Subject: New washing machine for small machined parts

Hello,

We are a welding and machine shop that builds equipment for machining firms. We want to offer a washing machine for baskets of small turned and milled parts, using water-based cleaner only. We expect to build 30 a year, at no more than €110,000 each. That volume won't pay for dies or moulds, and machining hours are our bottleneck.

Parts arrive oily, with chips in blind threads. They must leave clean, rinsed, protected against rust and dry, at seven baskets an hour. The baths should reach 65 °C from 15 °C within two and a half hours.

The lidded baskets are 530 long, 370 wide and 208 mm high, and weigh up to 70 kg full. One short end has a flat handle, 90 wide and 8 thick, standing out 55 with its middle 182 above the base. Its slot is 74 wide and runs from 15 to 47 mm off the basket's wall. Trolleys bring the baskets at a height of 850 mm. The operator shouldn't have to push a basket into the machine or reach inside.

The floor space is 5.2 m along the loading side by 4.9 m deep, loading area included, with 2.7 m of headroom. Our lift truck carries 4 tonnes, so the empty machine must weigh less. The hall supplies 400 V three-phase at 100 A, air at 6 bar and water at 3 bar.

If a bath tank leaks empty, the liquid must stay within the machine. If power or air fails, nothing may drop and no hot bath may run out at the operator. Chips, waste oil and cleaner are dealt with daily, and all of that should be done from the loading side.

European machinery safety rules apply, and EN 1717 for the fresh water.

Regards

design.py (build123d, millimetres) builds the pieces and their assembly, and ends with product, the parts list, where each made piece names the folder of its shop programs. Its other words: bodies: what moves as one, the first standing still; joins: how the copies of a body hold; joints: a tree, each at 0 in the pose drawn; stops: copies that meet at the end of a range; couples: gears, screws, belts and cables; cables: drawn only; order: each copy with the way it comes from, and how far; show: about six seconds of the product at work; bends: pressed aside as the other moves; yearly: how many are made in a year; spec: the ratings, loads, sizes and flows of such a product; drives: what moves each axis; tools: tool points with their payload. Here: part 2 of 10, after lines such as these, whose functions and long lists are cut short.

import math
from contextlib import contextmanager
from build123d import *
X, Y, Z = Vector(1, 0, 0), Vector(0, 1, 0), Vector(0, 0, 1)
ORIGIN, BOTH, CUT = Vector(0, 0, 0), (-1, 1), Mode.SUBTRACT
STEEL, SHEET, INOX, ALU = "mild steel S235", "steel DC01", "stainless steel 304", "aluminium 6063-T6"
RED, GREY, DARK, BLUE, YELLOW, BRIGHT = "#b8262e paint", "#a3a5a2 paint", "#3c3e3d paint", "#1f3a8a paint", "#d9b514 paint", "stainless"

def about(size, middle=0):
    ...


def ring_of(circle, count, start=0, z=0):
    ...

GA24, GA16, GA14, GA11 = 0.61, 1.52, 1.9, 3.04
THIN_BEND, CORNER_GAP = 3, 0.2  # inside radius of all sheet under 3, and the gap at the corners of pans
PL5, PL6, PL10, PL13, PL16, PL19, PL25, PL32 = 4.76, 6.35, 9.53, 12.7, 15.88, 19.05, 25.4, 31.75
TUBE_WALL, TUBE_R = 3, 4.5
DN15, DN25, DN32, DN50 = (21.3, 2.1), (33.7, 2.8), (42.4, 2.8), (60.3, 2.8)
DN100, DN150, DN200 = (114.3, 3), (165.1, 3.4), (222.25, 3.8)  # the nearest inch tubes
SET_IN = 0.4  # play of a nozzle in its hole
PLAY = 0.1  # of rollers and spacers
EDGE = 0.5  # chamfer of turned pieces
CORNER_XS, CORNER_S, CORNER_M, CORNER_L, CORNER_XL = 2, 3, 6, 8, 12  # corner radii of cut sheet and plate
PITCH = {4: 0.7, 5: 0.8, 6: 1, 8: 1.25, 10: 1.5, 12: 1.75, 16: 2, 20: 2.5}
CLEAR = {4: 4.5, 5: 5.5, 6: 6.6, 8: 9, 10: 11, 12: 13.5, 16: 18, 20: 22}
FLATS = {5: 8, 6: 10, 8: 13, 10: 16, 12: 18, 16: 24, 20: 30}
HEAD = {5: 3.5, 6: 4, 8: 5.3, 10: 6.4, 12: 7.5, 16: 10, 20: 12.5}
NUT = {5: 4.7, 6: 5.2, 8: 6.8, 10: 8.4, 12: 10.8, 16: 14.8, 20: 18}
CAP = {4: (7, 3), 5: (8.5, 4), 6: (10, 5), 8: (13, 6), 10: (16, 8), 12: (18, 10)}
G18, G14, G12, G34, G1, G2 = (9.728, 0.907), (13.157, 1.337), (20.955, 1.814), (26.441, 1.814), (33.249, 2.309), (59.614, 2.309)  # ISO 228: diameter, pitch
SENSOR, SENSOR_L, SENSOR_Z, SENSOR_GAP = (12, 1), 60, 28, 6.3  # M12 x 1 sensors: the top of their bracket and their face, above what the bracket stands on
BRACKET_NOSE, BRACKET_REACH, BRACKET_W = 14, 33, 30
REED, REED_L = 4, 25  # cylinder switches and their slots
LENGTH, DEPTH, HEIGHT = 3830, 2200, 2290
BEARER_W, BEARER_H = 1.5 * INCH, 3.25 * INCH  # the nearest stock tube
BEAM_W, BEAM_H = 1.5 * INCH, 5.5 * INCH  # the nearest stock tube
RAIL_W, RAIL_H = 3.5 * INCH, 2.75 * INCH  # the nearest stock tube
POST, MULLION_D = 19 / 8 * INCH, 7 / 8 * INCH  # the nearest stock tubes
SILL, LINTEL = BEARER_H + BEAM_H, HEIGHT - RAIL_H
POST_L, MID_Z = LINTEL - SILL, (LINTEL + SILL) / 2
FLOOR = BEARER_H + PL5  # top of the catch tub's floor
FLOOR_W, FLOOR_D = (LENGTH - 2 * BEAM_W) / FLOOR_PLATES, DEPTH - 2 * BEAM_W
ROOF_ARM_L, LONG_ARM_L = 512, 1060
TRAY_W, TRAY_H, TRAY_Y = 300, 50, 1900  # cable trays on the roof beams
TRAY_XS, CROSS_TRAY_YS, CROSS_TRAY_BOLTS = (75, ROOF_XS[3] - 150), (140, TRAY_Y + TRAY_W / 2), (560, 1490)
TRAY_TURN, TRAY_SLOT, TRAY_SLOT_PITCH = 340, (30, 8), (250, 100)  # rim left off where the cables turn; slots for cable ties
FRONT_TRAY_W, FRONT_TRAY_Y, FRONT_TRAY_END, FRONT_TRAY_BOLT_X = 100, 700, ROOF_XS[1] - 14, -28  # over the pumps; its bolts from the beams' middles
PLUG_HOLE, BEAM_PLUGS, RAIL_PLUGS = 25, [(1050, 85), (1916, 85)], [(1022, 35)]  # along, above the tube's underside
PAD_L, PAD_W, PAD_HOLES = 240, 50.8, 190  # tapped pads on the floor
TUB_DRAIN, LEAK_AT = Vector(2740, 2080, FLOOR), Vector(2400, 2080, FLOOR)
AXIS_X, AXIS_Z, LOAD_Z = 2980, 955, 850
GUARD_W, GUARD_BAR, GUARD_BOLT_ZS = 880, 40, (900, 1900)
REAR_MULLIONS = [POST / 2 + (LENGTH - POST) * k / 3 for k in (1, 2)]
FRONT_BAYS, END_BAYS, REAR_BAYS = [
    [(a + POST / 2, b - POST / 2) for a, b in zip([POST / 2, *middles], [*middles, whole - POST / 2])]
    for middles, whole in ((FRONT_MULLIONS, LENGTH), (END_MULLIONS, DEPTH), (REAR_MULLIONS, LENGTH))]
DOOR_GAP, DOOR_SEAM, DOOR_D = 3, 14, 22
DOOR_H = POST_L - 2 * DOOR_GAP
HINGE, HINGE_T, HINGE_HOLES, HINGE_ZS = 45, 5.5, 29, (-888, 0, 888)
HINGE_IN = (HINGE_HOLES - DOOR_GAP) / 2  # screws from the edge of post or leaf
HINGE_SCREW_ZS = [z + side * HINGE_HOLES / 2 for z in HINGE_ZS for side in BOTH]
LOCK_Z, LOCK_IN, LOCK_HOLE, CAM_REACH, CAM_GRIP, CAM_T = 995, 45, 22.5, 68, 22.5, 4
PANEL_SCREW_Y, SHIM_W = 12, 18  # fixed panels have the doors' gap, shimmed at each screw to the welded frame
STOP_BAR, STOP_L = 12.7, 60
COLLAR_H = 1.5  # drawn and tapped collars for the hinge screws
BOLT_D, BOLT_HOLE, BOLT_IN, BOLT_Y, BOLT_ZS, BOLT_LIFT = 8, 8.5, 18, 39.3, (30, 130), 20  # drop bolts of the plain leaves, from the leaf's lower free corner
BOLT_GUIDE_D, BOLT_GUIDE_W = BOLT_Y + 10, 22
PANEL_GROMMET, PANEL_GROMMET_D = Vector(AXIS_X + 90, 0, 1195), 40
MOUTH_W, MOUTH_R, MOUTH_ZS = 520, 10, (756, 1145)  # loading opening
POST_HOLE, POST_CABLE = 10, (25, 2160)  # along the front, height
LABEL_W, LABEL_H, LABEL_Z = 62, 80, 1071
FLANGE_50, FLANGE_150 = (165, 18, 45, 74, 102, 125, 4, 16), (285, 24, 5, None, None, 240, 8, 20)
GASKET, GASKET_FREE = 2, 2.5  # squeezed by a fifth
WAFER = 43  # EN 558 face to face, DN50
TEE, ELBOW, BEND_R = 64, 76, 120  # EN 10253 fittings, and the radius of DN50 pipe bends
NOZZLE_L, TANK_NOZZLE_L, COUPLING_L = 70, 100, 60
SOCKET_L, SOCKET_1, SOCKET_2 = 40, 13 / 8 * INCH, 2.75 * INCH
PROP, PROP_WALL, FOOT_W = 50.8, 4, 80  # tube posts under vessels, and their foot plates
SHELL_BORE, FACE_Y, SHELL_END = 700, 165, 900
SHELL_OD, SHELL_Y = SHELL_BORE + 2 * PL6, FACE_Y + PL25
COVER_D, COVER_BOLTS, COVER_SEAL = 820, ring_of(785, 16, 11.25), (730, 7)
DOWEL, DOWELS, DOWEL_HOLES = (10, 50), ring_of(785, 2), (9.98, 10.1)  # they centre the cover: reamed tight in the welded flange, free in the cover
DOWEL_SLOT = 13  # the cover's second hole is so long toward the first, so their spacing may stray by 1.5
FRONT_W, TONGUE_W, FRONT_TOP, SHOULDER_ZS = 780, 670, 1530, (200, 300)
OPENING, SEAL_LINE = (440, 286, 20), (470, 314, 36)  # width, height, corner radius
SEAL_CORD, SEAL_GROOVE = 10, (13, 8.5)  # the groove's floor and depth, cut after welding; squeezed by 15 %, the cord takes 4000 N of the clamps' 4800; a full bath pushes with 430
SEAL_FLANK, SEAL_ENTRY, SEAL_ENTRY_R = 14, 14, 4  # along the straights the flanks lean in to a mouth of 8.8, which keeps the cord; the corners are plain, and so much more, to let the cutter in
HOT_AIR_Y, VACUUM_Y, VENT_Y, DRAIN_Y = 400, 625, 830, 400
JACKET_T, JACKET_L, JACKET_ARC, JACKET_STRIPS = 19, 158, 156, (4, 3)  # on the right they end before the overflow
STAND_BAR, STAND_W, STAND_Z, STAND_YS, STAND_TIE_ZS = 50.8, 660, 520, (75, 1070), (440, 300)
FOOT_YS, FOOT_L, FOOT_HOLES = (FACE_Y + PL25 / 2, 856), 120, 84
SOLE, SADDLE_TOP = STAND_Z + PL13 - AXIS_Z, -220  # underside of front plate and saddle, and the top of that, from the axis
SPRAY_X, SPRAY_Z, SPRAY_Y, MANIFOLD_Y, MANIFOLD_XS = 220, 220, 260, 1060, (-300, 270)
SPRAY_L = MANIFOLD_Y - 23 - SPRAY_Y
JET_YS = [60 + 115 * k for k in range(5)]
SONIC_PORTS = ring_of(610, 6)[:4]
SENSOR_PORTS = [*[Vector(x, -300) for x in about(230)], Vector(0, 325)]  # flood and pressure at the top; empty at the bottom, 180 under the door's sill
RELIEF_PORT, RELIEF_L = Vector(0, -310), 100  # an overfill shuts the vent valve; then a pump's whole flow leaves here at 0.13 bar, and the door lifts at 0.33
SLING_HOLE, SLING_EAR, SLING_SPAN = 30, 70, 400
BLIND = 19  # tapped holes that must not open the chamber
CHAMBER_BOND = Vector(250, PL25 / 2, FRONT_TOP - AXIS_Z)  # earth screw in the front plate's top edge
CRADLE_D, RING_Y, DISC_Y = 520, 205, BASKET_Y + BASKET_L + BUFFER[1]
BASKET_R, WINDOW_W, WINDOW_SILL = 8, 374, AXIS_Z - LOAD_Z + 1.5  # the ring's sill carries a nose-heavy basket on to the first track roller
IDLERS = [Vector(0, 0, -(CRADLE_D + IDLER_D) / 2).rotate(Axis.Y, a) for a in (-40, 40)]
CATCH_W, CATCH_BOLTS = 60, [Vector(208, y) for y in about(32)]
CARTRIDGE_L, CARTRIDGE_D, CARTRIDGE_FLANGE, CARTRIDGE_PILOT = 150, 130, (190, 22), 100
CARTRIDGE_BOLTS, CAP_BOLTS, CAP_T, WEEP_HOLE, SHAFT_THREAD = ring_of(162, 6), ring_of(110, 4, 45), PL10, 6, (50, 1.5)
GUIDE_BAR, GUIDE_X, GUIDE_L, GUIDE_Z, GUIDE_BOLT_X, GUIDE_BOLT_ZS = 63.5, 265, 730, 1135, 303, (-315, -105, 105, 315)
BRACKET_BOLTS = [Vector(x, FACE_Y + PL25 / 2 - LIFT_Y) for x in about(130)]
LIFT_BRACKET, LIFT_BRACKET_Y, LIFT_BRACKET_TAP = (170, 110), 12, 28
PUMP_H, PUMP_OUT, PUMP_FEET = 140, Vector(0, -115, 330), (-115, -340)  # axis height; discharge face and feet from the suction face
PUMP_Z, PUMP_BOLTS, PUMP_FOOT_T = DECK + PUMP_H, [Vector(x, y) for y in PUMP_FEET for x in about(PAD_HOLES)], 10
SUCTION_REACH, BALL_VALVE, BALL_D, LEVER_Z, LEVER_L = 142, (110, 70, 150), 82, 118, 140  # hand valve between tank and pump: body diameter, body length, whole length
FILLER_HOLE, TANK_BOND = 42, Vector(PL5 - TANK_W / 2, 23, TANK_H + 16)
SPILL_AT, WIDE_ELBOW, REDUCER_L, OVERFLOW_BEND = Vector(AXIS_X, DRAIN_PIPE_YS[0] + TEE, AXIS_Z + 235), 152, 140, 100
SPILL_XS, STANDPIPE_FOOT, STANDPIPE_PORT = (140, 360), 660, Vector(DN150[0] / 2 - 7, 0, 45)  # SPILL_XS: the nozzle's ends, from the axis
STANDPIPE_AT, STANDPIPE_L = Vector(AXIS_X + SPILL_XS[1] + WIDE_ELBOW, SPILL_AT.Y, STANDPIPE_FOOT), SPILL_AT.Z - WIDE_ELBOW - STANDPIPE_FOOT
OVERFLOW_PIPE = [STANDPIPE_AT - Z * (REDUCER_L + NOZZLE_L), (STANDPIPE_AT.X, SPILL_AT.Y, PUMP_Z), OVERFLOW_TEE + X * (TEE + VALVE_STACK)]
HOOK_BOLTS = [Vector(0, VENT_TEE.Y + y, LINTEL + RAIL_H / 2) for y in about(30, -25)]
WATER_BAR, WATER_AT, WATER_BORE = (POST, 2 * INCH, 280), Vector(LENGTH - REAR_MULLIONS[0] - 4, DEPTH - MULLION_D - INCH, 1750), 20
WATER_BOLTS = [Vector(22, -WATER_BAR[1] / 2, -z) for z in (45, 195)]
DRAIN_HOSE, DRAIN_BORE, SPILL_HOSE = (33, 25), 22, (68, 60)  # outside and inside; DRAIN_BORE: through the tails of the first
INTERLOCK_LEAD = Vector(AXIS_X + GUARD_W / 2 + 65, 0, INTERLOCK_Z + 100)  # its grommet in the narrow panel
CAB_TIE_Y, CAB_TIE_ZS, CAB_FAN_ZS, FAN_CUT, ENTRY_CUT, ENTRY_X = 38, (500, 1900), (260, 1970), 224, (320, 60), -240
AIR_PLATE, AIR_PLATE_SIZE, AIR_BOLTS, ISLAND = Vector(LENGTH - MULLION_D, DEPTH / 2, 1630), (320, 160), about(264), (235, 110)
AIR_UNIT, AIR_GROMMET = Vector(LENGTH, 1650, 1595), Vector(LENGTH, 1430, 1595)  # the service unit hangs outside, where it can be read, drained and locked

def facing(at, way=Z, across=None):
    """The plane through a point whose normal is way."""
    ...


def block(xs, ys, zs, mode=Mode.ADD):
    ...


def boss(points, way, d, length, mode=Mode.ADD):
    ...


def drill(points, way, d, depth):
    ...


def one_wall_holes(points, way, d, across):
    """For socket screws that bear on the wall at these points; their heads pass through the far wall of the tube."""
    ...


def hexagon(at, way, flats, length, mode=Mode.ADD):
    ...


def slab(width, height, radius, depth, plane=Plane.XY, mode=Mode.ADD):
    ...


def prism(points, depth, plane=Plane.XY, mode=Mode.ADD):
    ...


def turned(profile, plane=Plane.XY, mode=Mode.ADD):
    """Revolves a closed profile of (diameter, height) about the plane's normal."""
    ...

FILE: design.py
def sleeve(outside, inside, zs, plane=Plane.XY, mode=Mode.ADD):
    turned([(inside, zs[0]), (outside, zs[0]), (outside, zs[1]), (inside, zs[1])], plane, mode)


def bore_of(size):
    return size[0] - 2 * size[1]


def pipe(size, length, plane=Plane.XY):
    sleeve(size[0], bore_of(size), (0, length), plane)


def bent_pipe(size, points, radius):
    """A pipe through corner points, counted from the first; gives its centre line."""
    points = [Vector(p) - Vector(points[0]) for p in points]
    with BuildLine() as centre:
        FilletPolyline(*points, radius=radius)
    with BuildSketch(facing(ORIGIN, points[1].normalized())) as section:
        Circle(size[0] / 2)
        Circle(bore_of(size) / 2, mode=CUT)
    sweep(section.sketch, centre.wire())
    return centre.wire()


def box_tube(width, height, length, plane=Plane.XY, wall=TUBE_WALL):
    with BuildSketch(plane) as section:
        RectangleRounded(width, height, TUBE_R)
        RectangleRounded(width - 2 * wall, height - 2 * wall, TUBE_R - wall, mode=CUT)
    extrude(section.sketch, length)


def folded(points, t, length, plane=Plane.XY):
    """Sheet that lies left of a line of points, bent to an inside radius of bend_radius(t), length wide about the plane."""
    line = [Vector(*p) for p in points]
    normals = [Z.cross(b - a).normalized() for a, b in zip(line, line[1:])]
    far = [p + (m + n) * (t / (1 + m.dot(n))) for p, m, n in zip(line, normals[:1] + normals, normals + normals[-1:])]
    with BuildSketch(plane) as section:
        Polygon(*line, *far[::-1], align=None)
        for k in range(1, len(line) - 1):
            outer, inner = (line[k], far[k]) if normals[k - 1].cross(normals[k]).Z > 0 else (far[k], line[k])
            fillet(section.vertices().sort_by_distance(inner)[0], bend_radius(t))
            fillet(section.vertices().sort_by_distance(outer)[0], bend_radius(t) + t)
    extrude(section.sketch, length / 2, both=True)


def bend_radius(t):
    return THIN_BEND if t < 3 else 1.5 * t


def channel(width, depth, t, length, plane=Plane.XY):
    folded([(-width / 2, depth), (-width / 2, 0), (width / 2, 0), (width / 2, depth)], t, length, plane)


def pan(width, height, depth, t, plane=Plane.XY):
    """A sheet on the plane with four flanges folded up, which meet above relieved corners."""
    bend = t + bend_radius(t)
    for across, along, x_dir in ((width, height, plane.x_dir), (height, width, plane.y_dir)):
        channel(across, depth, t, along - 2 * bend, Plane(plane.origin, x_dir=x_dir, z_dir=x_dir.cross(plane.z_dir)))
        for x in about(across - t):
            slab(t, along - 2 * (t + CORNER_GAP), 0, depth - bend, Plane(plane.origin + x_dir * x + plane.z_dir * bend, x_dir=x_dir, z_dir=plane.z_dir))


def tie_slots(length, plane, rows=2, t=GA16):
    with BuildSketch(plane) as slots:
        with GridLocations(*TRAY_SLOT_PITCH, int(length // TRAY_SLOT_PITCH[0]), rows):
            SlotOverall(*TRAY_SLOT)
    extrude(slots.sketch, t, mode=CUT)


def sling_ear(plane, t, root=0):
    """A lifting ear that rises along the plane's y."""
    with BuildSketch(plane) as ear:
        with Locations((0, SLING_EAR / 2)):
            Circle(SLING_EAR / 2)
            Rectangle(SLING_EAR, SLING_EAR / 2 + root, align=(Align.CENTER, Align.MAX))
            Circle(SLING_HOLE / 2, mode=CUT)
    extrude(ear.sketch, t, dir=plane.z_dir)


def finned_motor(d, length, plane):
    """A standard motor from its drive end: end shield, finned frame, fan cowl, and terminal box toward the plane's x."""
    with BuildSketch(plane.offset(0.08 * length)) as frame:
        Circle(0.43 * d)
        with PolarLocations(0.44 * d, 20):
            Rectangle(0.1 * d, 0.025 * d)
    extrude(frame.sketch, 0.6 * length)
    turned([(0, 0), (0.92 * d, 0), (0.92 * d, 0.08 * length), (0, 0.08 * length)], plane)
    turned([(0, 0.68 * length), (d, 0.68 * length), (d, 0.93 * length), (0.82 * d, length), (0, length)], plane)
    for ring in (0.3, 0.5, 0.7):  # air inlet
        sleeve(ring * d, (ring - 0.1) * d, (length - 3, length), plane, CUT)
    slab(0.3 * d, 0.5 * d, 6, 0.5 * d, Plane(plane.from_local_coords((0.55 * d, 0, 0.14 * length)), plane.x_dir, plane.z_dir))


# ---------------------------------------------------------------- parts list

PIECES = {}


def made(name, material, finish, **words):
    PIECES[name] = {"folder": name.lower().replace(" ", "_"), "material": material, "finish": finish, **words}
    return lambda function: function


def bought(name, sold_as, material, finish, grams, **words):
    PIECES[name] = {"bought": sold_as, "material": material, "finish": finish, "grams": grams, **words}
    return lambda function: function


def standard(name, sold_as, **words):
    PIECES[name] = {"bought": sold_as, **words}
    return lambda function: function


def threads(points, way, size, length, male=False):
    d, pitch = size if isinstance(size, tuple) else (size, PITCH[size])
    return [{"male": male, "d": d, "pitch": pitch, "from": Vector(p), "to": Vector(p) + way * length} for p in points]


# ---------------------------------------------------------------- standard fasteners

def shank(d, length):
    turned([(0, 0), (d, 0), (d, 0.6 - length), (d - 1.2, -length), (0, -length)])


def hexagon_head(flats, height):
    hexagon(ORIGIN, Z, flats, height)
    across, edge = 1.16 * flats, 0.064 * flats
    turned([(0, 0), (0.99 * flats, 0), (across, edge), (across, height - edge), (0.99 * flats, height), (0, height)], mode=Mode.INTERSECT)


def make_hex_bolt(d, length):
    with BuildPart() as bolt:
        hexagon_head(FLATS[d], HEAD[d])
        shank(d, length)
    return bolt.part


def make_nut(d):
    with BuildPart() as nut:
        hexagon_head(FLATS[d], NUT[d])
        drill([ORIGIN], Z, d, NUT[d])
    return nut.part


def make_cap_screw(d, length):
    head, key = CAP[d]
    with BuildPart() as screw:
        turned([(0, 0), (head, 0), (head, 0.9 * d), (head - 0.18 * d, d), (0, d)])
        shank(d, length)
        hexagon(Z * d, -Z, key, 0.55 * d, CUT)
    return screw.part


def make_sunk_screw(d, length):
    with BuildPart() as screw:
        turned([(0, 0), (2.24 * d, 0), (d, -0.62 * d), (0, -0.62 * d)])
        shank(d, length)
        hexagon(ORIGIN, -Z, d - 2, 0.44 * d, CUT)
    return screw.part


def make_button_screw(d, length):
    with BuildPart() as screw:
        with BuildSketch(Plane.XZ):
            with BuildLine():
                Polyline((0.36 * d, 0.55 * d), (0, 0.55 * d), (0, 0), (0.875 * d, 0), (0.875 * d, 0.08 * d))
                ThreePointArc((0.875 * d, 0.08 * d), (0.66 * d, 0.36 * d), (0.36 * d, 0.55 * d))
            make_face()
        revolve()
        shank(d, length)
        hexagon(Z * 0.55 * d, -Z, 0.6 * d, 0.33 * d, CUT)
    return screw.part


@bought("Earth stud", "earthing weld stud M6x16 with contact flange 14", STEEL, "copper", 5, threads=threads([Z], Z, 6, 15, True))
def make_earth_stud():
    with BuildPart() as stud:
        turned([(0, 0), (14, 0), (14, 1), (6, 1), (6, 16), (0, 16)])
    return stud.part


# ---------------------------------------------------------------- sensors and grommets

@made("Sensor bracket", STEEL, GREY, threads=threads([Z * SENSOR_Z], -Z, SENSOR, GA11))
def make_sensor_bracket():
    with BuildPart() as bracket:
        folded([(BRACKET_NOSE, SENSOR_Z), (-BRACKET_REACH, SENSOR_Z), (-BRACKET_REACH, 0)], GA11, BRACKET_W, Plane.XZ)
        drill([ORIGIN], Z, SENSOR[0], SENSOR_Z)  # M12 x 1
    return bracket.part


@bought("Door sensor", "inductive safety sensor M12x1, 4 mm, 24 V", INOX, "#d9b514 plastic", 30, threads=threads([ORIGIN], Z, SENSOR, 50, True))
@bought("Position sensor", "inductive sensor M12x1, 8 mm, 24 V", INOX, BRIGHT, 30, threads=threads([ORIGIN], Z, SENSOR, 50, True))
@bought("Leak sensor", "capacitive sensor M12x1, 4 mm, 24 V", INOX, BRIGHT, 30, threads=threads([ORIGIN], Z, SENSOR, 50, True))
def make_sensor():
    with BuildPart() as sensor:
        turned([(0, 0), (SENSOR[0], 0), (SENSOR[0], 50), (10, 50), (8, SENSOR_L), (0, SENSOR_L)])
    return sensor.part


@standard("Sensor nut", "ISO4035 M12x1", finish=BRIGHT)
def make_sensor_nut():
    with BuildPart() as nut:
        hexagon_head(FLATS[12], 6)
        drill([ORIGIN], Z, SENSOR[0], 6)
    return nut.part


@bought("Cylinder switch", "clip-in reed sensor for 4 mm cylinder slots with clamp screw, 24 V", "PA6", "black plastic", 1)
def make_cylinder_switch():
    with BuildPart() as switch:
        block(about(REED_L), about(REED), (-REED, 0))
    return switch.part


def grommet(hole, bore, wall):
    with BuildPart() as ring:
        turned([(bore, 3), (hole + 4, 3), (hole + 8, 0), (hole, 0), (hole, -wall), (hole + 1.6, -wall), (hole - 2, -wall - 4), (bore, -wall - 4)])
    return ring.part


@bought("Panel grommet", "push-in grommet for a 40 hole, bore 32", "rubber EPDM", "black rubber", 7)
def make_panel_grommet():
    return grommet(PANEL_GROMMET_D, 32, GA16)


@bought("Pipe grommet", "push-in grommet for a 42 hole and 33.7 pipe", "rubber FKM", "black rubber", 12)
def make_pipe_grommet():
    return grommet(FILLER_HOLE, DN25[0], GA11)


# ---------------------------------------------------------------- base and frame

def mitred_tube(width, height, length, plugs=()):
    """Along x with its outer face at y = 0 and its underside at z = 0."""
    with BuildPart() as tube:
        box_tube(width, height, length, facing((0, width / 2, height / 2), X))
        prism([(-1, -1), (length + 1, -1), (length - width - 1, width + 1), (width + 1, width + 1)], height + 2, Plane.XY.offset(-1), Mode.INTERSECT)
        if plugs:
            drill([(x, 0, z) for x, z in plugs], Y, PLUG_HOLE, TUBE_WALL)
    return tube.part


@made("Floor bearer", STEEL, DARK)
@made("End bearer", STEEL, RED, folder="floor_bearer")
def make_floor_bearer():
    with BuildPart() as bearer:
        box_tube(BEARER_W, BEARER_H, DEPTH, facing(Z * BEARER_H / 2, Y))
    return bearer.part


@made("Long base beam", STEEL, RED)
def make_long_base_beam():
    return mitred_tube(BEAM_W, BEAM_H, LENGTH, BEAM_PLUGS)


@made("Short base beam", STEEL, RED)
def make_short_base_beam():
    return mitred_tube(BEAM_W, BEAM_H, DEPTH)


@made("Long top rail", STEEL, RED)
def make_long_top_rail():
    return mitred_tube(RAIL_W, RAIL_H, LENGTH, RAIL_PLUGS)


@made("Short top rail", STEEL, RED)
def make_short_top_rail():
    return mitred_tube(RAIL_W, RAIL_H, DEPTH)


@made("Floor plate", STEEL, DARK)
def make_floor_plate():
    with BuildPart() as plate:
        slab(FLOOR_W, FLOOR_D, 0, PL5)
    return plate.part


@made("Drain plate", STEEL, DARK)
def make_drain_plate():
    with BuildPart() as plate:
        add(make_floor_plate())
        drill([TUB_DRAIN - Vector(LENGTH - BEAM_W - FLOOR_W / 2, DEPTH / 2, FLOOR)], Z, SOCKET_1 + SET_IN, PL5)
    return plate.part


@made("Roof beam", STEEL, GREY)
def make_roof_beam():
    with BuildPart() as beam:
        box_tube(RAIL_W, RAIL_H, DEPTH - 2 * RAIL_W, facing(Z * RAIL_H / 2, Y))
        drill([(0, TRAY_Y - RAIL_W, RAIL_H), (FRONT_TRAY_BOLT_X, FRONT_TRAY_Y - RAIL_W, RAIL_H)], -Z, 6, TUBE_WALL)  # M6, cable trays
        drill([(0, y - RAIL_W, RAIL_H) for y in CROSS_TRAY_BOLTS], -Z, 6, TUBE_WALL)  # M6, cross tray
        drill([p - Vector(RAIL_W / 2, RAIL_W, LINTEL) for p in HOOK_BOLTS], X, 6, RAIL_W)  # M6, pipe hook
    return beam.part


@made("Roof arm", STEEL, GREY)
def make_roof_arm():
    with BuildPart() as arm:
        box_tube(RAIL_W, RAIL_H, ROOF_ARM_L, facing(Z * RAIL_H / 2, Y))
    return arm.part


@made("Long roof arm", STEEL, GREY)
def make_long_roof_arm():
    with BuildPart() as arm:
        box_tube(RAIL_W, RAIL_H, LONG_ARM_L, facing(Z * RAIL_H / 2, Y))
        drill([(0, DEPTH - RAIL_W - TRAY_Y, RAIL_H)], -Z, 6, TUBE_WALL)  # M6, cable tray
    return arm.part


def jamb_holes(kind, edge, along, inward):
    """Tapped M6 holes at one edge of an upright; along points from the edge into the upright."""
    if kind == "hinge":
        drill([edge + along * HINGE_IN + Z * z for z in HINGE_SCREW_ZS], inward, 6, TUBE_WALL)
    if kind == "panel":
        drill([edge + inward * PANEL_SCREW_Y + Z * z for z in HINGE_ZS], along, 6, TUBE_WALL)


def corner_post(right, left, cable=False):
    """The outer corner lies on the z axis; right and left are the two bays as seen from outside."""
    with BuildPart() as post:
        box_tube(POST, POST, POST_L, facing((POST / 2, POST / 2, -POST_L / 2)))
        jamb_holes(right, X * POST, -X, Y)
        jamb_holes(left, Y * POST, -Y, X)
        if cable:
            drill([(POST_CABLE[0], 0, POST_CABLE[1] - MID_Z)], Y, POST_HOLE, TUBE_WALL)
    return post.part


@made("Near post", STEEL, RED)
def make_near_post():
    return corner_post("hinge", "hinge", cable=True)


@made("Hinge post", STEEL, RED)
def make_hinge_post():
    return corner_post("hinge", "hinge")


@made("Panel post", STEEL, RED)
def make_panel_post():
    with BuildPart() as post:
        add(corner_post("panel", "panel"))
        one_wall_holes([(CAB_TIE_Y, 0, z - MID_Z) for z in CAB_TIE_ZS], Y, 8, POST)  # cabinet ties
    return post.part


@made("Far post", STEEL, RED)
def make_far_post():
    return corner_post("hinge", "panel")


def mullion(left, right, bolts=()):
    with BuildPart() as bar:
        box_tube(POST, MULLION_D, POST_L, facing((0, MULLION_D / 2, -POST_L / 2)))
        jamb_holes(left, -X * POST / 2, X, Y)
        jamb_holes(right, X * POST / 2, -X, Y)
        if bolts:
            one_wall_holes([Z * (z - MID_Z) for z in bolts], Y, 8, MULLION_D)
    return bar.part


@made("Plain mullion", STEEL, RED)
def make_plain_mullion():
    with BuildPart() as bar:
        add(mullion(None, None))
        drill([(LENGTH - REAR_MULLIONS[0] - WATER_AT.X - p.X, MULLION_D, WATER_AT.Z + p.Z - MID_Z) for p in WATER_BOLTS], -Y, 6, TUBE_WALL)  # M6, water manifold
    return bar.part


@made("Latch mullion", STEEL, RED)
def make_latch_mullion():
    return mullion("hinge", None)


@made("Hinge mullion", STEEL, RED)
def make_hinge_mullion():
    return mullion("hinge", "hinge")


@made("Panel mullion", STEEL, RED)
def make_panel_mullion():
    return mullion("panel", "panel", GUARD_BOLT_ZS)


@made("Guard mullion", STEEL, RED)
def make_guard_mullion():
    return mullion(None, "panel", GUARD_BOLT_ZS)


@made("Door stop", STEEL, GREY)
def make_door_stop():
    with BuildPart() as bar:
        block(about(STOP_L), (0, STOP_BAR), (0, STOP_BAR))
    return bar.part


@made("Mounting pad", STEEL, DARK)
def make_mounting_pad():
    with BuildPart() as pad:
        slab(PAD_L, PAD_W, CORNER_S, PL13)
        drill([X * x for x in about(PAD_HOLES)], Z, 10, PL13)  # M10
    return pad.part


@made("Pump pad", STEEL, DARK)
def make_pump_pad():  # one flat plate under both feet of a pump
    with BuildPart() as pad:
        slab(PAD_L, PUMP_FEET[0] - PUMP_FEET[1] + PAD_W, CORNER_S, -PL13, facing(Y * sum(PUMP_FEET) / 2))
        drill(PUMP_BOLTS, -Z, 10, PL13)  # M10
    return pad.part


@bought("Hole plug", "hole plug 25 for walls to 3", "LDPE", "#b8262e plastic", 2)
def make_hole_plug():
    with BuildPart() as plug:
        turned([(0, 1.5), (26, 1.5), (29, 0), (PLUG_HOLE, 0), (PLUG_HOLE, -TUBE_WALL), (PLUG_HOLE + 0.8, -TUBE_WALL), (23.5, -7), (22, -7), (22, 0), (0, 0)])
    return plug.part


@bought("Post grommet", "push-in grommet for a 10 hole and 6 cable", "rubber EPDM", "#b8262e plastic", 1)
def make_post_grommet():
    with BuildPart() as grommet:
        turned([(6, 2.5), (13, 2.5), (16, 0), (10, 0), (10, -TUBE_WALL), (11.4, -TUBE_WALL), (9, -6), (6, -6)])
    return grommet.part


# ---------------------------------------------------------------- doors and panels

def leaf_width(bay, leaves=2):
    return (bay[1] - bay[0] - 2 * DOOR_GAP - (leaves - 1) * DOOR_SEAM) / leaves


def collars(places):
    """Drawn inward and tapped M6."""
    boss(places, Y, 6 + GA16, GA16 + COLLAR_H)
    drill(places, Y, 6, GA16 + COLLAR_H)


def hinge_collars(x, middle=0):
    collars([(x, 0, middle + z) for z in HINGE_SCREW_ZS])


def door_leaf(width, hand, lock=True, lock_z=LOCK_Z):
    """Outer face at y = 0, centred. hand 1 hangs on its right, -1 on its left."""
    with BuildPart() as leaf:
        pan(width, DOOR_H, DOOR_D, GA16, facing(ORIGIN, Y))
        hinge_collars(hand * (width / 2 - HINGE_IN))
        if lock:
            drill([(hand * (LOCK_IN - width / 2), 0, lock_z - MID_Z)], Y, LOCK_HOLE, GA16)
    return leaf.part


@made("Single door", SHEET, GREY)
def make_single_door():
    return door_leaf(leaf_width(FRONT_BAYS[1], 1), 1)


@made("Front lock leaf", SHEET, GREY)
def make_front_lock_leaf():
    return door_leaf(leaf_width(FRONT_BAYS[0]), 1)


@made("Front plain leaf", SHEET, GREY)
def make_front_plain_leaf():
    return door_leaf(leaf_width(FRONT_BAYS[0]), -1, lock=False)


@made("End lock leaf", SHEET, GREY)
def make_end_lock_leaf():
    return door_leaf(leaf_width(END_BAYS[0]), 1)


@made("End plain leaf", SHEET, GREY)
def make_end_plain_leaf():
    return door_leaf(leaf_width(END_BAYS[0]), -1, lock=False)


@made("Rear door", SHEET, GREY)
def make_rear_door():
    """With its lock at half height it hangs on either hand."""
    return door_leaf(leaf_width(REAR_BAYS[0], 1), 1, lock_z=MID_Z)


@made("Strainer door", SHEET, GREY)
def make_strainer_door():
    return door_leaf(leaf_width(FRONT_BAYS[2], 1), -1)


@made("Bolt guide", SHEET, GREY)
def make_bolt_guide():
    with BuildPart() as guide:
        channel(BOLT_ZS[1] - BOLT_ZS[0], BOLT_GUIDE_D, GA11, BOLT_GUIDE_W, Plane((0, GA16, sum(BOLT_ZS) / 2), x_dir=Z, z_dir=-X))
        drill([Y * BOLT_Y], Z, BOLT_HOLE, BOLT_ZS[1])
    return guide.part


@bought("Drop bolt", "stainless socket pin 8 x 130 with knob", INOX, BRIGHT, 60)
def make_drop_bolt():  # it drops behind the door stop
    with BuildPart() as pin:
        turned([(0, -BOLT_ZS[1]), (BOLT_D - 2, -BOLT_ZS[1]), (BOLT_D, 1 - BOLT_ZS[1]), (BOLT_D, 0), (16, 0), (16, 4), (10, 8), (10, 18), (20, 22), (20, 28), (0, 28)])
    return pin.part


def fixed_panel(bay):
    width = leaf_width(bay, 1)
    with BuildPart() as panel:
        pan(width, DOOR_H, DOOR_D, GA16, facing(ORIGIN, Y))
        drill([(-width / 2, PANEL_SCREW_Y, z) for z in HINGE_ZS], X, CLEAR[6], width)
    return panel.part


@bought("Panel shim", "slotted shim pack 18 x 18 for M6, leaves of 0.5, made up to the gap", INOX, BRIGHT, 6)
def make_panel_shim():  # it hangs on its screw
    with BuildPart() as shim:
        slab(SHIM_W, SHIM_W, CORNER_XS, DOOR_GAP)
        drill([ORIGIN], Z, CLEAR[6], DOOR_GAP)
        block((-SHIM_W, 0), about(CLEAR[6]), (0, DOOR_GAP), CUT)
    return shim.part


@made("Loading panel", INOX, BRIGHT)
def make_loading_panel():
    with BuildPart() as panel:
        add(fixed_panel(FRONT_BAYS[3]))
        slab(MOUTH_W, MOUTH_ZS[1] - MOUTH_ZS[0], MOUTH_R, GA16, facing(Z * (sum(MOUTH_ZS) / 2 - MID_Z), Y), CUT)
        drill([PANEL_GROMMET - Vector(AXIS_X, 0, MID_Z)], Y, PANEL_GROMMET_D, GA16)
    return panel.part


@made("Narrow panel", SHEET, GREY)
def make_narrow_panel():
    with BuildPart() as panel:
        add(fixed_panel(FRONT_BAYS[4]))
        drill([INTERLOCK_LEAD - Vector(sum(FRONT_BAYS[4]) / 2, 0, MID_Z)], Y, PANEL_GROMMET_D, GA16)
    return panel.part


@made("End panel", SHEET, GREY)
def make_end_panel():
    return fixed_panel(END_BAYS[0])


@made("Air panel", SHEET, GREY)
def make_air_panel():
    middle = sum(END_BAYS[1]) / 2
    with BuildPart() as panel:
        add(fixed_panel(END_BAYS[1]))
        collars([(AIR_UNIT.Y - middle + x, 0, AIR_UNIT.Z - MID_Z) for x in AIR_BOLTS])
        drill([(AIR_GROMMET.Y - middle, 0, AIR_GROMMET.Z - MID_Z)], Y, PANEL_GROMMET_D, GA16)
    return panel.part


def hinge_wing(side):
    """One wing on the face y = 0, with its two countersunk holes."""
    slab(HINGE / 2 - HINGE_T - 0.2, HINGE, 0.8, HINGE_T, facing(X * side * (HINGE / 2 + HINGE_T + 0.2) / 2, -Y))
    for z in about(HINGE_HOLES):
        turned([(0, 0), (13.44, 0), (CLEAR[6], -3.42), (CLEAR[6], -HINGE_T), (0, -HINGE_T)], facing((side * HINGE_HOLES / 2, -HINGE_T, z), -Y), CUT)


def knuckle(side, zs):
    boss([(0, -HINGE_T, zs[0])], Z, 2 * HINGE_T - 0.2, zs[1] - zs[0])
    block((0, side * (HINGE_T + 1.2)), (-HINGE_T, -0.5), zs)


@bought("Hinge frame wing", "screw-on hinge 45 x 45, 180 degrees", "zinc", "chrome", 38)
def make_hinge_frame_wing():
    with BuildPart() as wing:
        hinge_wing(1)
        knuckle(1, (-HINGE / 2, -HINGE / 4))
        knuckle(1, (HINGE / 4, HINGE / 2))
        boss([(0, -HINGE_T, -HINGE / 4)], Z, 6, HINGE / 2)  # pin
    return wing.part


@bought("Hinge door wing", "screw-on hinge 45 x 45, 180 degrees", "zinc", "chrome", 32)
def make_hinge_door_wing():
    with BuildPart() as wing:
        hinge_wing(-1)
        knuckle(-1, about(HINGE / 2 - 0.2))
        drill([(0, -HINGE_T, -HINGE / 4)], Z, 6.1, HINGE / 2)
    return wing.part


@bought("Lock housing", "quarter-turn lock M22, square 8", "zinc", "chrome", 35, threads=threads([ORIGIN], -Z, (22, 1.5), 18, True))
def make_lock_housing():
    with BuildPart() as housing:
        turned([(19, 5), (25, 5), (29, 2), (29, 0), (22, 0), (22, -18), (14.1, -18), (14.1, -8), (18, -8), (18, 4)])
    return housing.part


@bought("Lock insert", "quarter-turn lock M22, square 8", "zinc", "blackened steel", 22, threads=threads([-Z * (CAM_GRIP + 3.5)], Z, 6, 12))
def make_lock_insert():
    with BuildPart() as plug:
        turned([(0, -5), (17.8, -5), (17.8, -8), (14, -8), (14, -18.1), (17, -18.1), (17, -CAM_GRIP), (0, -CAM_GRIP)])
        block(about(8), about(8), (-CAM_GRIP - 3.5, 3))  # squares for the key and for the cam
        drill([-Z * (CAM_GRIP + 3.5)], Z, 6, 12)
    return plug.part


@bought("Lock nut", "panel nut M22x1.5", STEEL, "zinc steel", 8, threads=threads([ORIGIN], Z, (22, 1.5), 5))
def make_lock_nut():
    with BuildPart() as nut:
        hexagon(ORIGIN, Z, 27, 5)
        drill([ORIGIN], Z, 22, 5)
    return nut.part

@bought("Lock cam", "flat cam for quarter-turn locks, square 8", STEEL, "zinc steel", 40)
def make_lock_cam():
    with BuildPart() as cam:
        slab(CAM_REACH + 10, 19, 6, CAM_T, facing((5 - CAM_REACH / 2, 0, -CAM_GRIP - CAM_T)))
        block(about(8.1), about(8.1), (-CAM_GRIP - CAM_T, 0), CUT)
    return cam.part


@bought("Warning label", "adhesive warning label 62 x 80", "PVC", "#e3c80f plastic", 2)
def make_warning_label():
    with BuildPart() as label:
        slab(LABEL_W, LABEL_H, 2, 0.3)
    return label.part


# ---------------------------------------------------------------- pipe fittings and valves

def bolt_circle(flange, z=0):
    return ring_of(flange[5], flange[6], 180 / flange[6], z)


def neck_flange(flange, size, plane=Plane.XY):
    """Its raised face lies on the plane, its neck behind it."""
    rim, t, height, hub, face, _, _, bolt = flange
    turned([(bore_of(size), 0), (face, 0), (face, -2), (rim, -2), (rim, -t), (hub, -t), (size[0], 8 - height), (size[0], -height), (bore_of(size), -height)], plane)
    drill([plane.from_local_coords(p) for p in bolt_circle(flange)], -plane.z_dir, CLEAR[bolt], t)


def cut_pipe(size, length):
    with BuildPart() as piece:
        pipe(size, length)
    return piece.part


def bend_of(size, points, radius):
    with BuildPart() as piece:
        bent_pipe(size, points, radius)
    return piece.part


def cut_tube(side, length, wall=TUBE_WALL):
    with BuildPart() as piece:
        box_tube(side, side, length, wall=wall)
    return piece.part


def plain_ring(outside, inside, height):
    with BuildPart() as piece:
        sleeve(outside, inside, (0, height))
    return piece.part


def turned_ring(outside, inside, height):
    """With both outer edges chamfered."""
    with BuildPart() as piece:
        sleeve(outside, inside, (0, height))
        chamfer(piece.edges().filter_by(GeomType.CIRCLE).group_by(SortBy.RADIUS)[-1], EDGE)
    return piece.part


def o_ring(bore, cord):
    with BuildPart() as ring:
        Torus((bore + cord) / 2, cord / 2)
    return ring.part


@bought("Flange DN50", "weld neck flange EN 1092-1 DN50 PN16", INOX, BRIGHT, 2500)
def make_flange_dn50():
    with BuildPart() as flange:
        neck_flange(FLANGE_50, DN50)
    return flange.part


@bought("Flange DN150", "plate flange EN 1092-1 DN150 PN16 for 165.1 tube", INOX, "#b9a570 paint", 7400)
def make_flange_dn150():
    rim, t, *_, bolt = FLANGE_150
    with BuildPart() as flange:
        sleeve(rim, DN150[0] + SET_IN, (-t, 0))
        drill(bolt_circle(FLANGE_150), -Z, CLEAR[bolt], t)
    return flange.part


def flange_gasket(flange, inside):
    with BuildPart() as gasket:
        sleeve(flange[0], inside, about(GASKET_FREE, GASKET / 2))
        drill(bolt_circle(flange, -GASKET), Z, CLEAR[flange[7]], 3 * GASKET)
    return gasket.part


@bought("Gasket DN150", "full-face flange gasket EN 1514-1 DN150 PN16", "rubber FKM", "black rubber", 150)
def make_gasket_dn150():
    return flange_gasket(FLANGE_150, 169)


@bought("Weld tee", "butt weld tee DN50", INOX, BRIGHT, 700)
def make_weld_tee():
    with BuildPart() as tee:
        boss([-X * TEE], X, DN50[0], 2 * TEE)
        turned([(0, 0), (DN50[0] - 3, 0), (DN50[0], TEE - 20), (DN50[0], TEE), (0, TEE)])
        drill([-X * TEE], X, bore_of(DN50), 2 * TEE)
        drill([ORIGIN], Z, bore_of(DN50) - 2, TEE)
    return tee.part


def elbow_of(size, radius):
    with BuildPart() as elbow:
        with BuildSketch():
            Circle(size[0] / 2)
            Circle(bore_of(size) / 2, mode=CUT)
        revolve(axis=Axis(X * radius, Y), revolution_arc=90)
    return elbow.part


@bought("Weld elbow", "butt weld elbow 90 degrees DN50", INOX, BRIGHT, 470)
def make_weld_elbow():
    return elbow_of(DN50, ELBOW)


@bought("Weld cap", "butt weld cap DN50", INOX, BRIGHT, 170)
def make_weld_cap():
    with BuildPart() as cap:
        turned([(DN50[0], 0), (DN50[0], 24), (42, 35), (0, 38), (0, 35), (40, 32), (bore_of(DN50), 23), (bore_of(DN50), 0)])
    return cap.part


@made("Short nozzle", INOX, BRIGHT)
def make_short_nozzle():
    return cut_pipe(DN50, NOZZLE_L)


def coupling_half(d):  # its grip ring takes the pipe's thrust
    with BuildPart() as shell:
        sleeve(d + 16, d, about(COUPLING_L))
        block((0, 10), about(d + 44), about(0.6 * COUPLING_L))  # lugs
        drill([-Z * COUPLING_L], Z, d, 2 * COUPLING_L)
        block((-d - 30, 0), about(d + 60), about(2 * COUPLING_L), CUT)
    return shell.part


@bought("Coupling half DN50", "two-shell pipe clamp coupling 60.3, pull-out proof, FKM lined", INOX, BRIGHT, 350)
def make_coupling_half_dn50():
    return coupling_half(DN50[0])


@bought("Coupling half DN32", "two-shell pipe clamp coupling 42.4, pull-out proof, FKM lined", INOX, BRIGHT, 220)
def make_coupling_half_dn32():
    return coupling_half(DN32[0])


@bought("Coupling half DN25", "two-shell pipe clamp coupling 33.7, pull-out proof, FKM lined", INOX, BRIGHT, 170)
def make_coupling_half_dn25():
    return coupling_half(DN25[0])


VALVE = "butterfly valve wafer DN50 PN16, FKM liner, with spring-return pneumatic rotary actuator 52, 10 N m, and open and shut feedback 24 V"


@bought("Valve body", VALVE, "stainless steel 316", "aluminium", 3340)
def make_valve_body():
    with BuildPart() as body:
        boss([-X * WAFER / 2], X, 96, WAFER)
        turned([(0, -60), (32, -60), (32, 130), (64, 130), (64, 140), (0, 140)])  # neck with its F05 flange
        slab(65, 72, 10, 116, facing((-58, 0, 176), X))  # actuator
        slab(61, 68, 14, 147, facing((-73.5, 0, 176), X))  # spring caps
        drill([-X * WAFER / 2], X, 52, WAFER)
        drill([-Z * 45], Z, 12.1, 260)
    return body.part


@bought("Valve disc", VALVE, "stainless steel 316", BRIGHT, 300)
def make_valve_disc():
    with BuildPart() as disc:
        turned([(0, -4), (51.8, -1), (51.8, 1), (0, 4)], Plane.YZ)
        boss([-Z * 45], Z, 12, 277)
        slab(14, 44, 5, 16, Plane.XY.offset(216))  # position indicator
    return disc.part


HAND_VALVE = "three-piece ball valve DN50 with weld ends and latching lever"


@bought("Suction cock body", HAND_VALVE, "stainless steel 316", BRIGHT, 2700)
def make_suction_cock_body():
    d, length, whole = BALL_VALVE
    with BuildPart() as body:
        boss([-X * whole / 2], X, DN50[0], whole)
        boss([-X * length / 2], X, d, length)
        boss([ORIGIN], Z, 30, LEVER_Z - PLAY)
        drill([-X * whole / 2], X, 50, whole)
        drill([ORIGIN], Z, 14 + PLAY, LEVER_Z)
        Sphere((BALL_D + PLAY) / 2, rotation=(0, 0, 90), mode=CUT)
    return body.part


@bought("Suction cock ball", HAND_VALVE, "stainless steel 316", BRIGHT, 1100)
def make_suction_cock_ball():
    with BuildPart() as ball:
        Sphere(BALL_D / 2, rotation=(0, 0, 90))
        boss([ORIGIN], Z, 14, LEVER_Z)
        slab(LEVER_L + 15, 24, CORNER_L, 6, facing(((LEVER_L - 15) / 2, 0, LEVER_Z)))
        drill([-X * BALL_D / 2], X, 50, BALL_D)
    return ball.part


@made("Small socket", INOX, BRIGHT)
def make_small_socket():
    return turned_ring(SOCKET_1, G1[0], SOCKET_L)  # G1 port


def screw_in(size, flats, length=16):
    """A male pipe thread below z = 0 and its hexagon above."""
    boss([ORIGIN], -Z, size[0], length)
    hexagon(ORIGIN, Z, flats, 12)


@bought("Drain cock", "ball valve G1 male with wing handle and 25 mm hose tail", "stainless steel 316", BRIGHT, 470, threads=threads([ORIGIN], -Z, G1, 16, True))
def make_drain_cock():
    with BuildPart() as cock:
        screw_in(G1, 41)
        boss([Z * 12], Z, 42, 50)
        boss([Z * 36], X, 14, 34)
        block((34, 42), about(56), about(14, 36))
        hose_tail(0, Plane.XY.offset(62), DRAIN_HOSE[1])
        drill([-Z * 16], Z, 24, 36)
    return cock.part


@bought("Bath cock", "angle ball valve G1 male with wing handle and cam-lock adapter DN25", "stainless steel 316", BRIGHT, 780, threads=threads([ORIGIN], -Z, G1, 16, True))
def make_bath_cock():  # its adapter stands above the sill and takes the disposal hose
    with BuildPart() as cock:
        screw_in(G1, 41)
        turned([(0, 12), (42, 12), (42, 76), (14, 76), (14, 84), (0, 84)])
        slab(56, 14, CORNER_S, 8, Plane.XY.offset(84))
        turned([(0, 0), (36.7, 0), (36.7, 105), (30, 110), (30, 116), (36.7, 121), (36.7, 130), (0, 130)], facing(Z * 52, -Y))  # EN 14420-7
        drill([-Z * 16], Z, 24, 36)
        drill([(0, -130, 52)], Y, 24, 105)
    return cock.part


def pad_foot(width, t):
    with BuildPart() as plate:
        slab(PAD_L, width, CORNER_M, t)
        drill([X * x for x in about(PAD_HOLES)], Z, CLEAR[10], t)
    return plate.part


@made("Foot plate", INOX, BRIGHT)
def make_foot_plate():
    return pad_foot(FOOT_W, PL10)


# ---------------------------------------------------------------- chamber stand and chamber

@made("Stand leg", STEEL, GREY)
def make_stand_leg():
    return cut_tube(STAND_BAR, STAND_Z - STAND_BAR - FLOOR)


@made("Stand tie", STEEL, GREY)
def make_stand_tie():
    return cut_tube(STAND_BAR, STAND_W - STAND_BAR)


@made("Stand rail", STEEL, GREY)
def make_stand_rail():
    with BuildPart() as rail:
        box_tube(STAND_BAR, STAND_BAR, STAND_YS[1] - STAND_YS[0] + STAND_BAR, facing((0, -STAND_BAR / 2, -STAND_BAR / 2), Y))
        one_wall_holes([Y * (y - STAND_YS[0]) for foot in FOOT_YS for y in about(FOOT_HOLES, foot)], -Z, 12, STAND_BAR)
    return rail.part


@made("Chamber foot", INOX, BRIGHT)
def make_chamber_foot():
    with BuildPart() as foot:
        slab(STAND_BAR, FOOT_L, CORNER_S, PL13)
        drill([Y * y for y in about(FOOT_HOLES)], Z, 12, PL13)  # M12
    return foot.part


def seal_corners():
    """The plain corners of the seal's groove, each as (x, z, radius) round its outline."""
    (width, height, radius), half = SEAL_LINE, SEAL_GROOVE[0] / 2
    end = -radius - SEAL_ENTRY
    outline = [(end, half, SEAL_ENTRY_R), (end, -half, SEAL_ENTRY_R), (-half, -half, radius - half), (-half, end, SEAL_ENTRY_R), (half, end, SEAL_ENTRY_R), (half, half, radius + half)]
    return [[(i * (width / 2 + x), j * (height / 2 + z), r) for x, z, r in outline[::i * j]] for i in BOTH for j in BOTH]


def seal_straights():
    """Its dovetailed straights, each as its way, its length and its section in (across, depth)."""
    (width, height, radius), (floor, depth) = SEAL_LINE, SEAL_GROOVE
    mouth = floor - 2 * depth * math.tan(math.radians(SEAL_FLANK))
    section = [(-mouth / 2, 0), (mouth / 2, 0), (floor / 2, depth), (-floor / 2, depth)]
    return [(way, along - 2 * radius - SEAL_ENTRY, [(middle + u, y) for u, y in section]) for way, along, across in ((X, width, height), (Z, height, width)) for middle in about(across)]


def seal_groove():
    """The room of the door seal, behind the face y = 0."""
    with BuildPart() as groove:
        for outline in seal_corners():
            with BuildSketch(Plane.XZ) as corner:
                Polygon(*[(x, z) for x, z, _ in outline], align=None)
                for x, z, r in outline:
                    fillet(corner.vertices().sort_by_distance((x, z))[0], r)
            extrude(corner.sketch, SEAL_GROOVE[1], dir=Y)
        for way, length, section in seal_straights():
            across = X + Z - way
            prism(section, length, Plane(ORIGIN, x_dir=across, z_dir=across.cross(Y)).offset(-length / 2))
    return groove.part


@made("Chamber front plate", INOX, BRIGHT)
def make_chamber_front_plate():
    top = FRONT_TOP - AXIS_Z
    half = [(FRONT_W / 2, SOLE), (FRONT_W / 2, SHOULDER_ZS[0]), (TONGUE_W / 2, SHOULDER_ZS[1]), (TONGUE_W / 2, top)]
    with BuildPart() as plate:
        prism(half + [(-x, z) for x, z in half[::-1]], -PL25, Plane.XZ)
        slab(*OPENING, PL25, facing(ORIGIN, Y), CUT)
        add(seal_groove(), mode=CUT)
        drill([(side * GUIDE_BOLT_X, 0, GUIDE_Z - AXIS_Z + z) for side in BOTH for z in GUIDE_BOLT_ZS], Y, 10, BLIND)  # M10
        drill([p + Y * PL25 for p in IDLERS], -Y, 12, BLIND)  # M12
        drill([(p.X, PL25 / 2, top) for p in BRACKET_BOLTS], -Z, 12, LIFT_BRACKET_TAP)  # M12
        drill([CHAMBER_BOND], -Z, 6, BLIND)  # M6
        drill([(x, 0, top - SLING_EAR / 2) for x in about(SLING_SPAN)], Y, SLING_HOLE, PL25)
    return plate.part


@made("Chamber shell", INOX, BRIGHT)
def make_chamber_shell():
    with BuildPart() as shell:
        sleeve(SHELL_OD, SHELL_BORE, (0, SHELL_END - SHELL_Y), facing(ORIGIN, Y))
        drill([Y * (y - SHELL_Y) for y in (HOT_AIR_Y, VACUUM_Y, VENT_Y)], Z, DN50[0] + SET_IN, SHELL_OD)
        drill([Y * (DRAIN_Y - SHELL_Y)], -Z, DN100[0] + SET_IN, SHELL_OD)
        drill([SPILL_AT - Vector(AXIS_X, SHELL_Y, AXIS_Z)], X, DN150[0] + SET_IN, SHELL_OD)
    return shell.part


@made("Chamber saddle", INOX, BRIGHT)
def make_chamber_saddle():
    with BuildPart() as saddle:
        block(about(STAND_W + STAND_BAR), about(PL13), (SOLE, SADDLE_TOP))
        drill([-Y * PL13], Y, SHELL_OD + 0.2, 2 * PL13)
    return saddle.part


def groove_of(seal):
    """Outside, inside and depth for an O-ring (bore, cord) that is squeezed by a fifth."""
    return seal[0] + 2.4 * seal[1], seal[0] - 0.3 * seal[1], 0.8 * seal[1]


def face_groove(seal, z):
    outside, inside, depth = groove_of(seal)
    sleeve(outside, inside, (z - depth, z), mode=CUT)


@made("Chamber flange", INOX, BRIGHT)
def make_chamber_flange():
    with BuildPart() as flange:
        sleeve(COVER_D, SHELL_BORE, (0, PL25))
        face_groove(COVER_SEAL, PL25)
        drill(COVER_BOLTS, Z, 12, PL25)  # M12
        drill(DOWELS, Z, DOWEL_HOLES[0], PL25)
    return flange.part


@standard("Cover dowel", "ISO2338 10x50", finish=BRIGHT)
def make_cover_dowel():
    with BuildPart() as pin:
        boss([ORIGIN], Z, *DOWEL)
        chamfer(pin.edges().filter_by(GeomType.CIRCLE), 1)
    return pin.part


@standard("Cover seal", "ORING 730x7", material="rubber FKM")
def make_cover_seal():
    return o_ring(*COVER_SEAL)


@made("Chamber cover", INOX, BRIGHT)
def make_chamber_cover():
    with BuildPart() as cover:
        sleeve(COVER_D, CARTRIDGE_PILOT, (-PL25, 0))
        sling_ear(facing(-Y * COVER_D / 2, -Z), PL25, 5)
        drill(COVER_BOLTS, -Z, CLEAR[12], PL25)
        drill(CARTRIDGE_BOLTS, -Z, 12, BLIND)  # M12
        drill(DOWELS[:1], -Z, DOWEL_HOLES[1], PL25)
        with BuildSketch(facing(DOWELS[1])):
            SlotOverall(DOWEL_SLOT, DOWEL_HOLES[1])
        extrude(amount=-PL25, mode=CUT)
        drill([*SONIC_PORTS, RELIEF_PORT], -Z, G2[0], PL25)  # G2
        drill(SENSOR_PORTS, -Z, G1[0], PL25)  # G1
        drill([(side * SPRAY_X, -SPRAY_Z, 0) for side in BOTH], -Z, DN25[0] + SET_IN, PL25)
    return cover.part


@made("Chamber jacket", "foam", "black rubber")
def make_chamber_jacket():
    with BuildPart() as jacket:
        with BuildSketch(Plane.XZ.rotated((0, 0, -JACKET_ARC / 2))):
            with Locations((SHELL_OD / 2, 0)):
                Rectangle(JACKET_T, JACKET_L, align=Align.MIN)
        revolve(revolution_arc=JACKET_ARC)
    return jacket.part


@made("Overflow nozzle", INOX, BRIGHT)
def make_overflow_nozzle():
    """Its inner end is cut to the chamber's bore."""
    with BuildPart() as nozzle:
        pipe(DN150, SPILL_XS[1] - SPILL_XS[0], facing(X * SPILL_XS[0], X))
        drill([(0, -DN150[0], AXIS_Z - SPILL_AT.Z)], Y, SHELL_BORE, 2 * DN150[0])
    return nozzle.part


@bought("Standpipe elbow", "short-radius butt weld elbow 90 degrees for 165.1 tube", INOX, BRIGHT, 3300)
def make_standpipe_elbow():
    return elbow_of(DN150, WIDE_ELBOW)


@made("Standpipe", INOX, BRIGHT)
def make_standpipe():
    with BuildPart() as shell:
        pipe(DN150, STANDPIPE_L, facing(ORIGIN, Z, Y))
        drill([Z * STANDPIPE_PORT.Z], X, SOCKET_1 + SET_IN, DN150[0])
    return shell.part


@bought("Standpipe reducer", "concentric butt weld reducer 165.1 to 60.3", INOX, BRIGHT, 1400)
def make_standpipe_reducer():
    zs, sizes = (0, -15, 15 - REDUCER_L, -REDUCER_L), (DN150, DN150, DN50, DN50)
    with BuildPart() as reducer:
        turned([(size[0], z) for size, z in zip(sizes, zs)] + [(bore_of(size), z) for size, z in zip(sizes, zs)][::-1])
    return reducer.part


@made("Overflow pipe", INOX, BRIGHT)
def make_overflow_pipe():
    return bend_of(DN50, OVERFLOW_PIPE, OVERFLOW_BEND)


@made("Spray pipe", INOX, BRIGHT)
def make_spray_pipe():
    with BuildPart() as bar:
        pipe(DN25, SPRAY_L)
        drill([Z * y for y in JET_YS], X, G18[0], DN25[0])  # G1/8
    return bar.part


@made("Spray pipe end", INOX, BRIGHT)
def make_spray_pipe_end():
    return plain_ring(DN25[0], 0, GA11)


@made("Spray manifold", INOX, BRIGHT)
def make_spray_manifold():
    with BuildPart() as manifold:
        pipe(DN50, MANIFOLD_XS[1] - MANIFOLD_XS[0], facing(X * MANIFOLD_XS[0], X))
        drill([X * side * SPRAY_X for side in BOTH], -Y, DN25[0] + SET_IN, DN50[0])
    return manifold.part


@bought("Spray jet", "flat fan nozzle G1/8, 30 l/min at 3 bar", "stainless steel 316", BRIGHT, 12, threads=threads([ORIGIN], -Z, G18, 6, True))
def make_spray_jet():
    with BuildPart() as jet:
        screw_in(G18, 12, 6)
        drill([-Z * 6], Z, 5.5, 18)
        block(about(16), about(3), (10, 12), CUT)
    return jet.part


@bought("Ultrasonic rod", "ultrasonic rod transducer 25 kHz 1500 W with sealed G2 head", "titanium grade 5", BRIGHT, 7000, threads=threads([ORIGIN], -Z, G2, 22, True))
def make_ultrasonic_rod():
    with BuildPart() as rod:
        screw_in(G2, 70, 22)
        turned([(0, -600), (48, -600), (48, 12), (58, 12), (58, 85), (20, 85), (20, 100), (0, 100)])
    return rod.part


@bought("Level transmitter", "hydrostatic level transmitter G1, 0 to 0.16 bar, vacuum-proof, 24 V", "stainless steel 316", BRIGHT, 330, threads=threads([ORIGIN], -Z, G1, 16, True))
@bought("Pressure sensor", "pressure transmitter G1, 0 to 1.6 bar absolute, 24 V", "stainless steel 316", BRIGHT, 330, threads=threads([ORIGIN], -Z, G1, 16, True))
def make_pressure_sensor():
    with BuildPart() as sensor:
        screw_in(G1, 41)
        turned([(0, 12), (27, 12), (27, 60), (12, 60), (12, 72), (0, 72)])
    return sensor.part


@bought("Level sensor", "vibrating fork level sensor G1, 24 V", "stainless steel 316", BRIGHT, 360, threads=threads([ORIGIN], -Z, G1, 16, True))
def make_level_sensor():
    """The chamber's flood sensor and empty sensor, and the strainer's dry-run sensor."""
    with BuildPart() as sensor:
        add(make_pressure_sensor())
        for x in about(12):
            block(about(2, x), about(14), (-64, -16))
    return sensor.part


@bought("Relief valve", "spring-loaded relief valve G2, opens at 0.03 bar, Kv 70, vacuum-tight FKM seat, with 60 mm hose tail", "stainless steel 316", BRIGHT, 1400, threads=threads([ORIGIN], -Z, G2, 22, True))
def make_relief_valve():
    with BuildPart() as valve:
        screw_in(G2, 70, 22)
        turned([(0, 12), (68, 12), (80, 22), (80, RELIEF_L - 10), (68, RELIEF_L), (0, RELIEF_L)])
        hose_tail(0, Plane.XY.offset(RELIEF_L), SPILL_HOSE[1])
        drill([-Z * 22], Z, 52, 50)
    return valve.part


# ---------------------------------------------------------------- cradle, bearings and chain drive

@made("Cradle ring", INOX, BRIGHT)
def make_cradle_ring():
    with BuildPart() as ring:
        boss([ORIGIN], Z, CRADLE_D, PL16)
        slab(WINDOW_W, WINDOW_SILL + OPENING[1] / 2, CORNER_XS, PL16, facing(Y * (WINDOW_SILL - OPENING[1] / 2) / 2), CUT)
        drill(CATCH_BOLTS, Z, 6, PL16)  # M6
    return ring.part
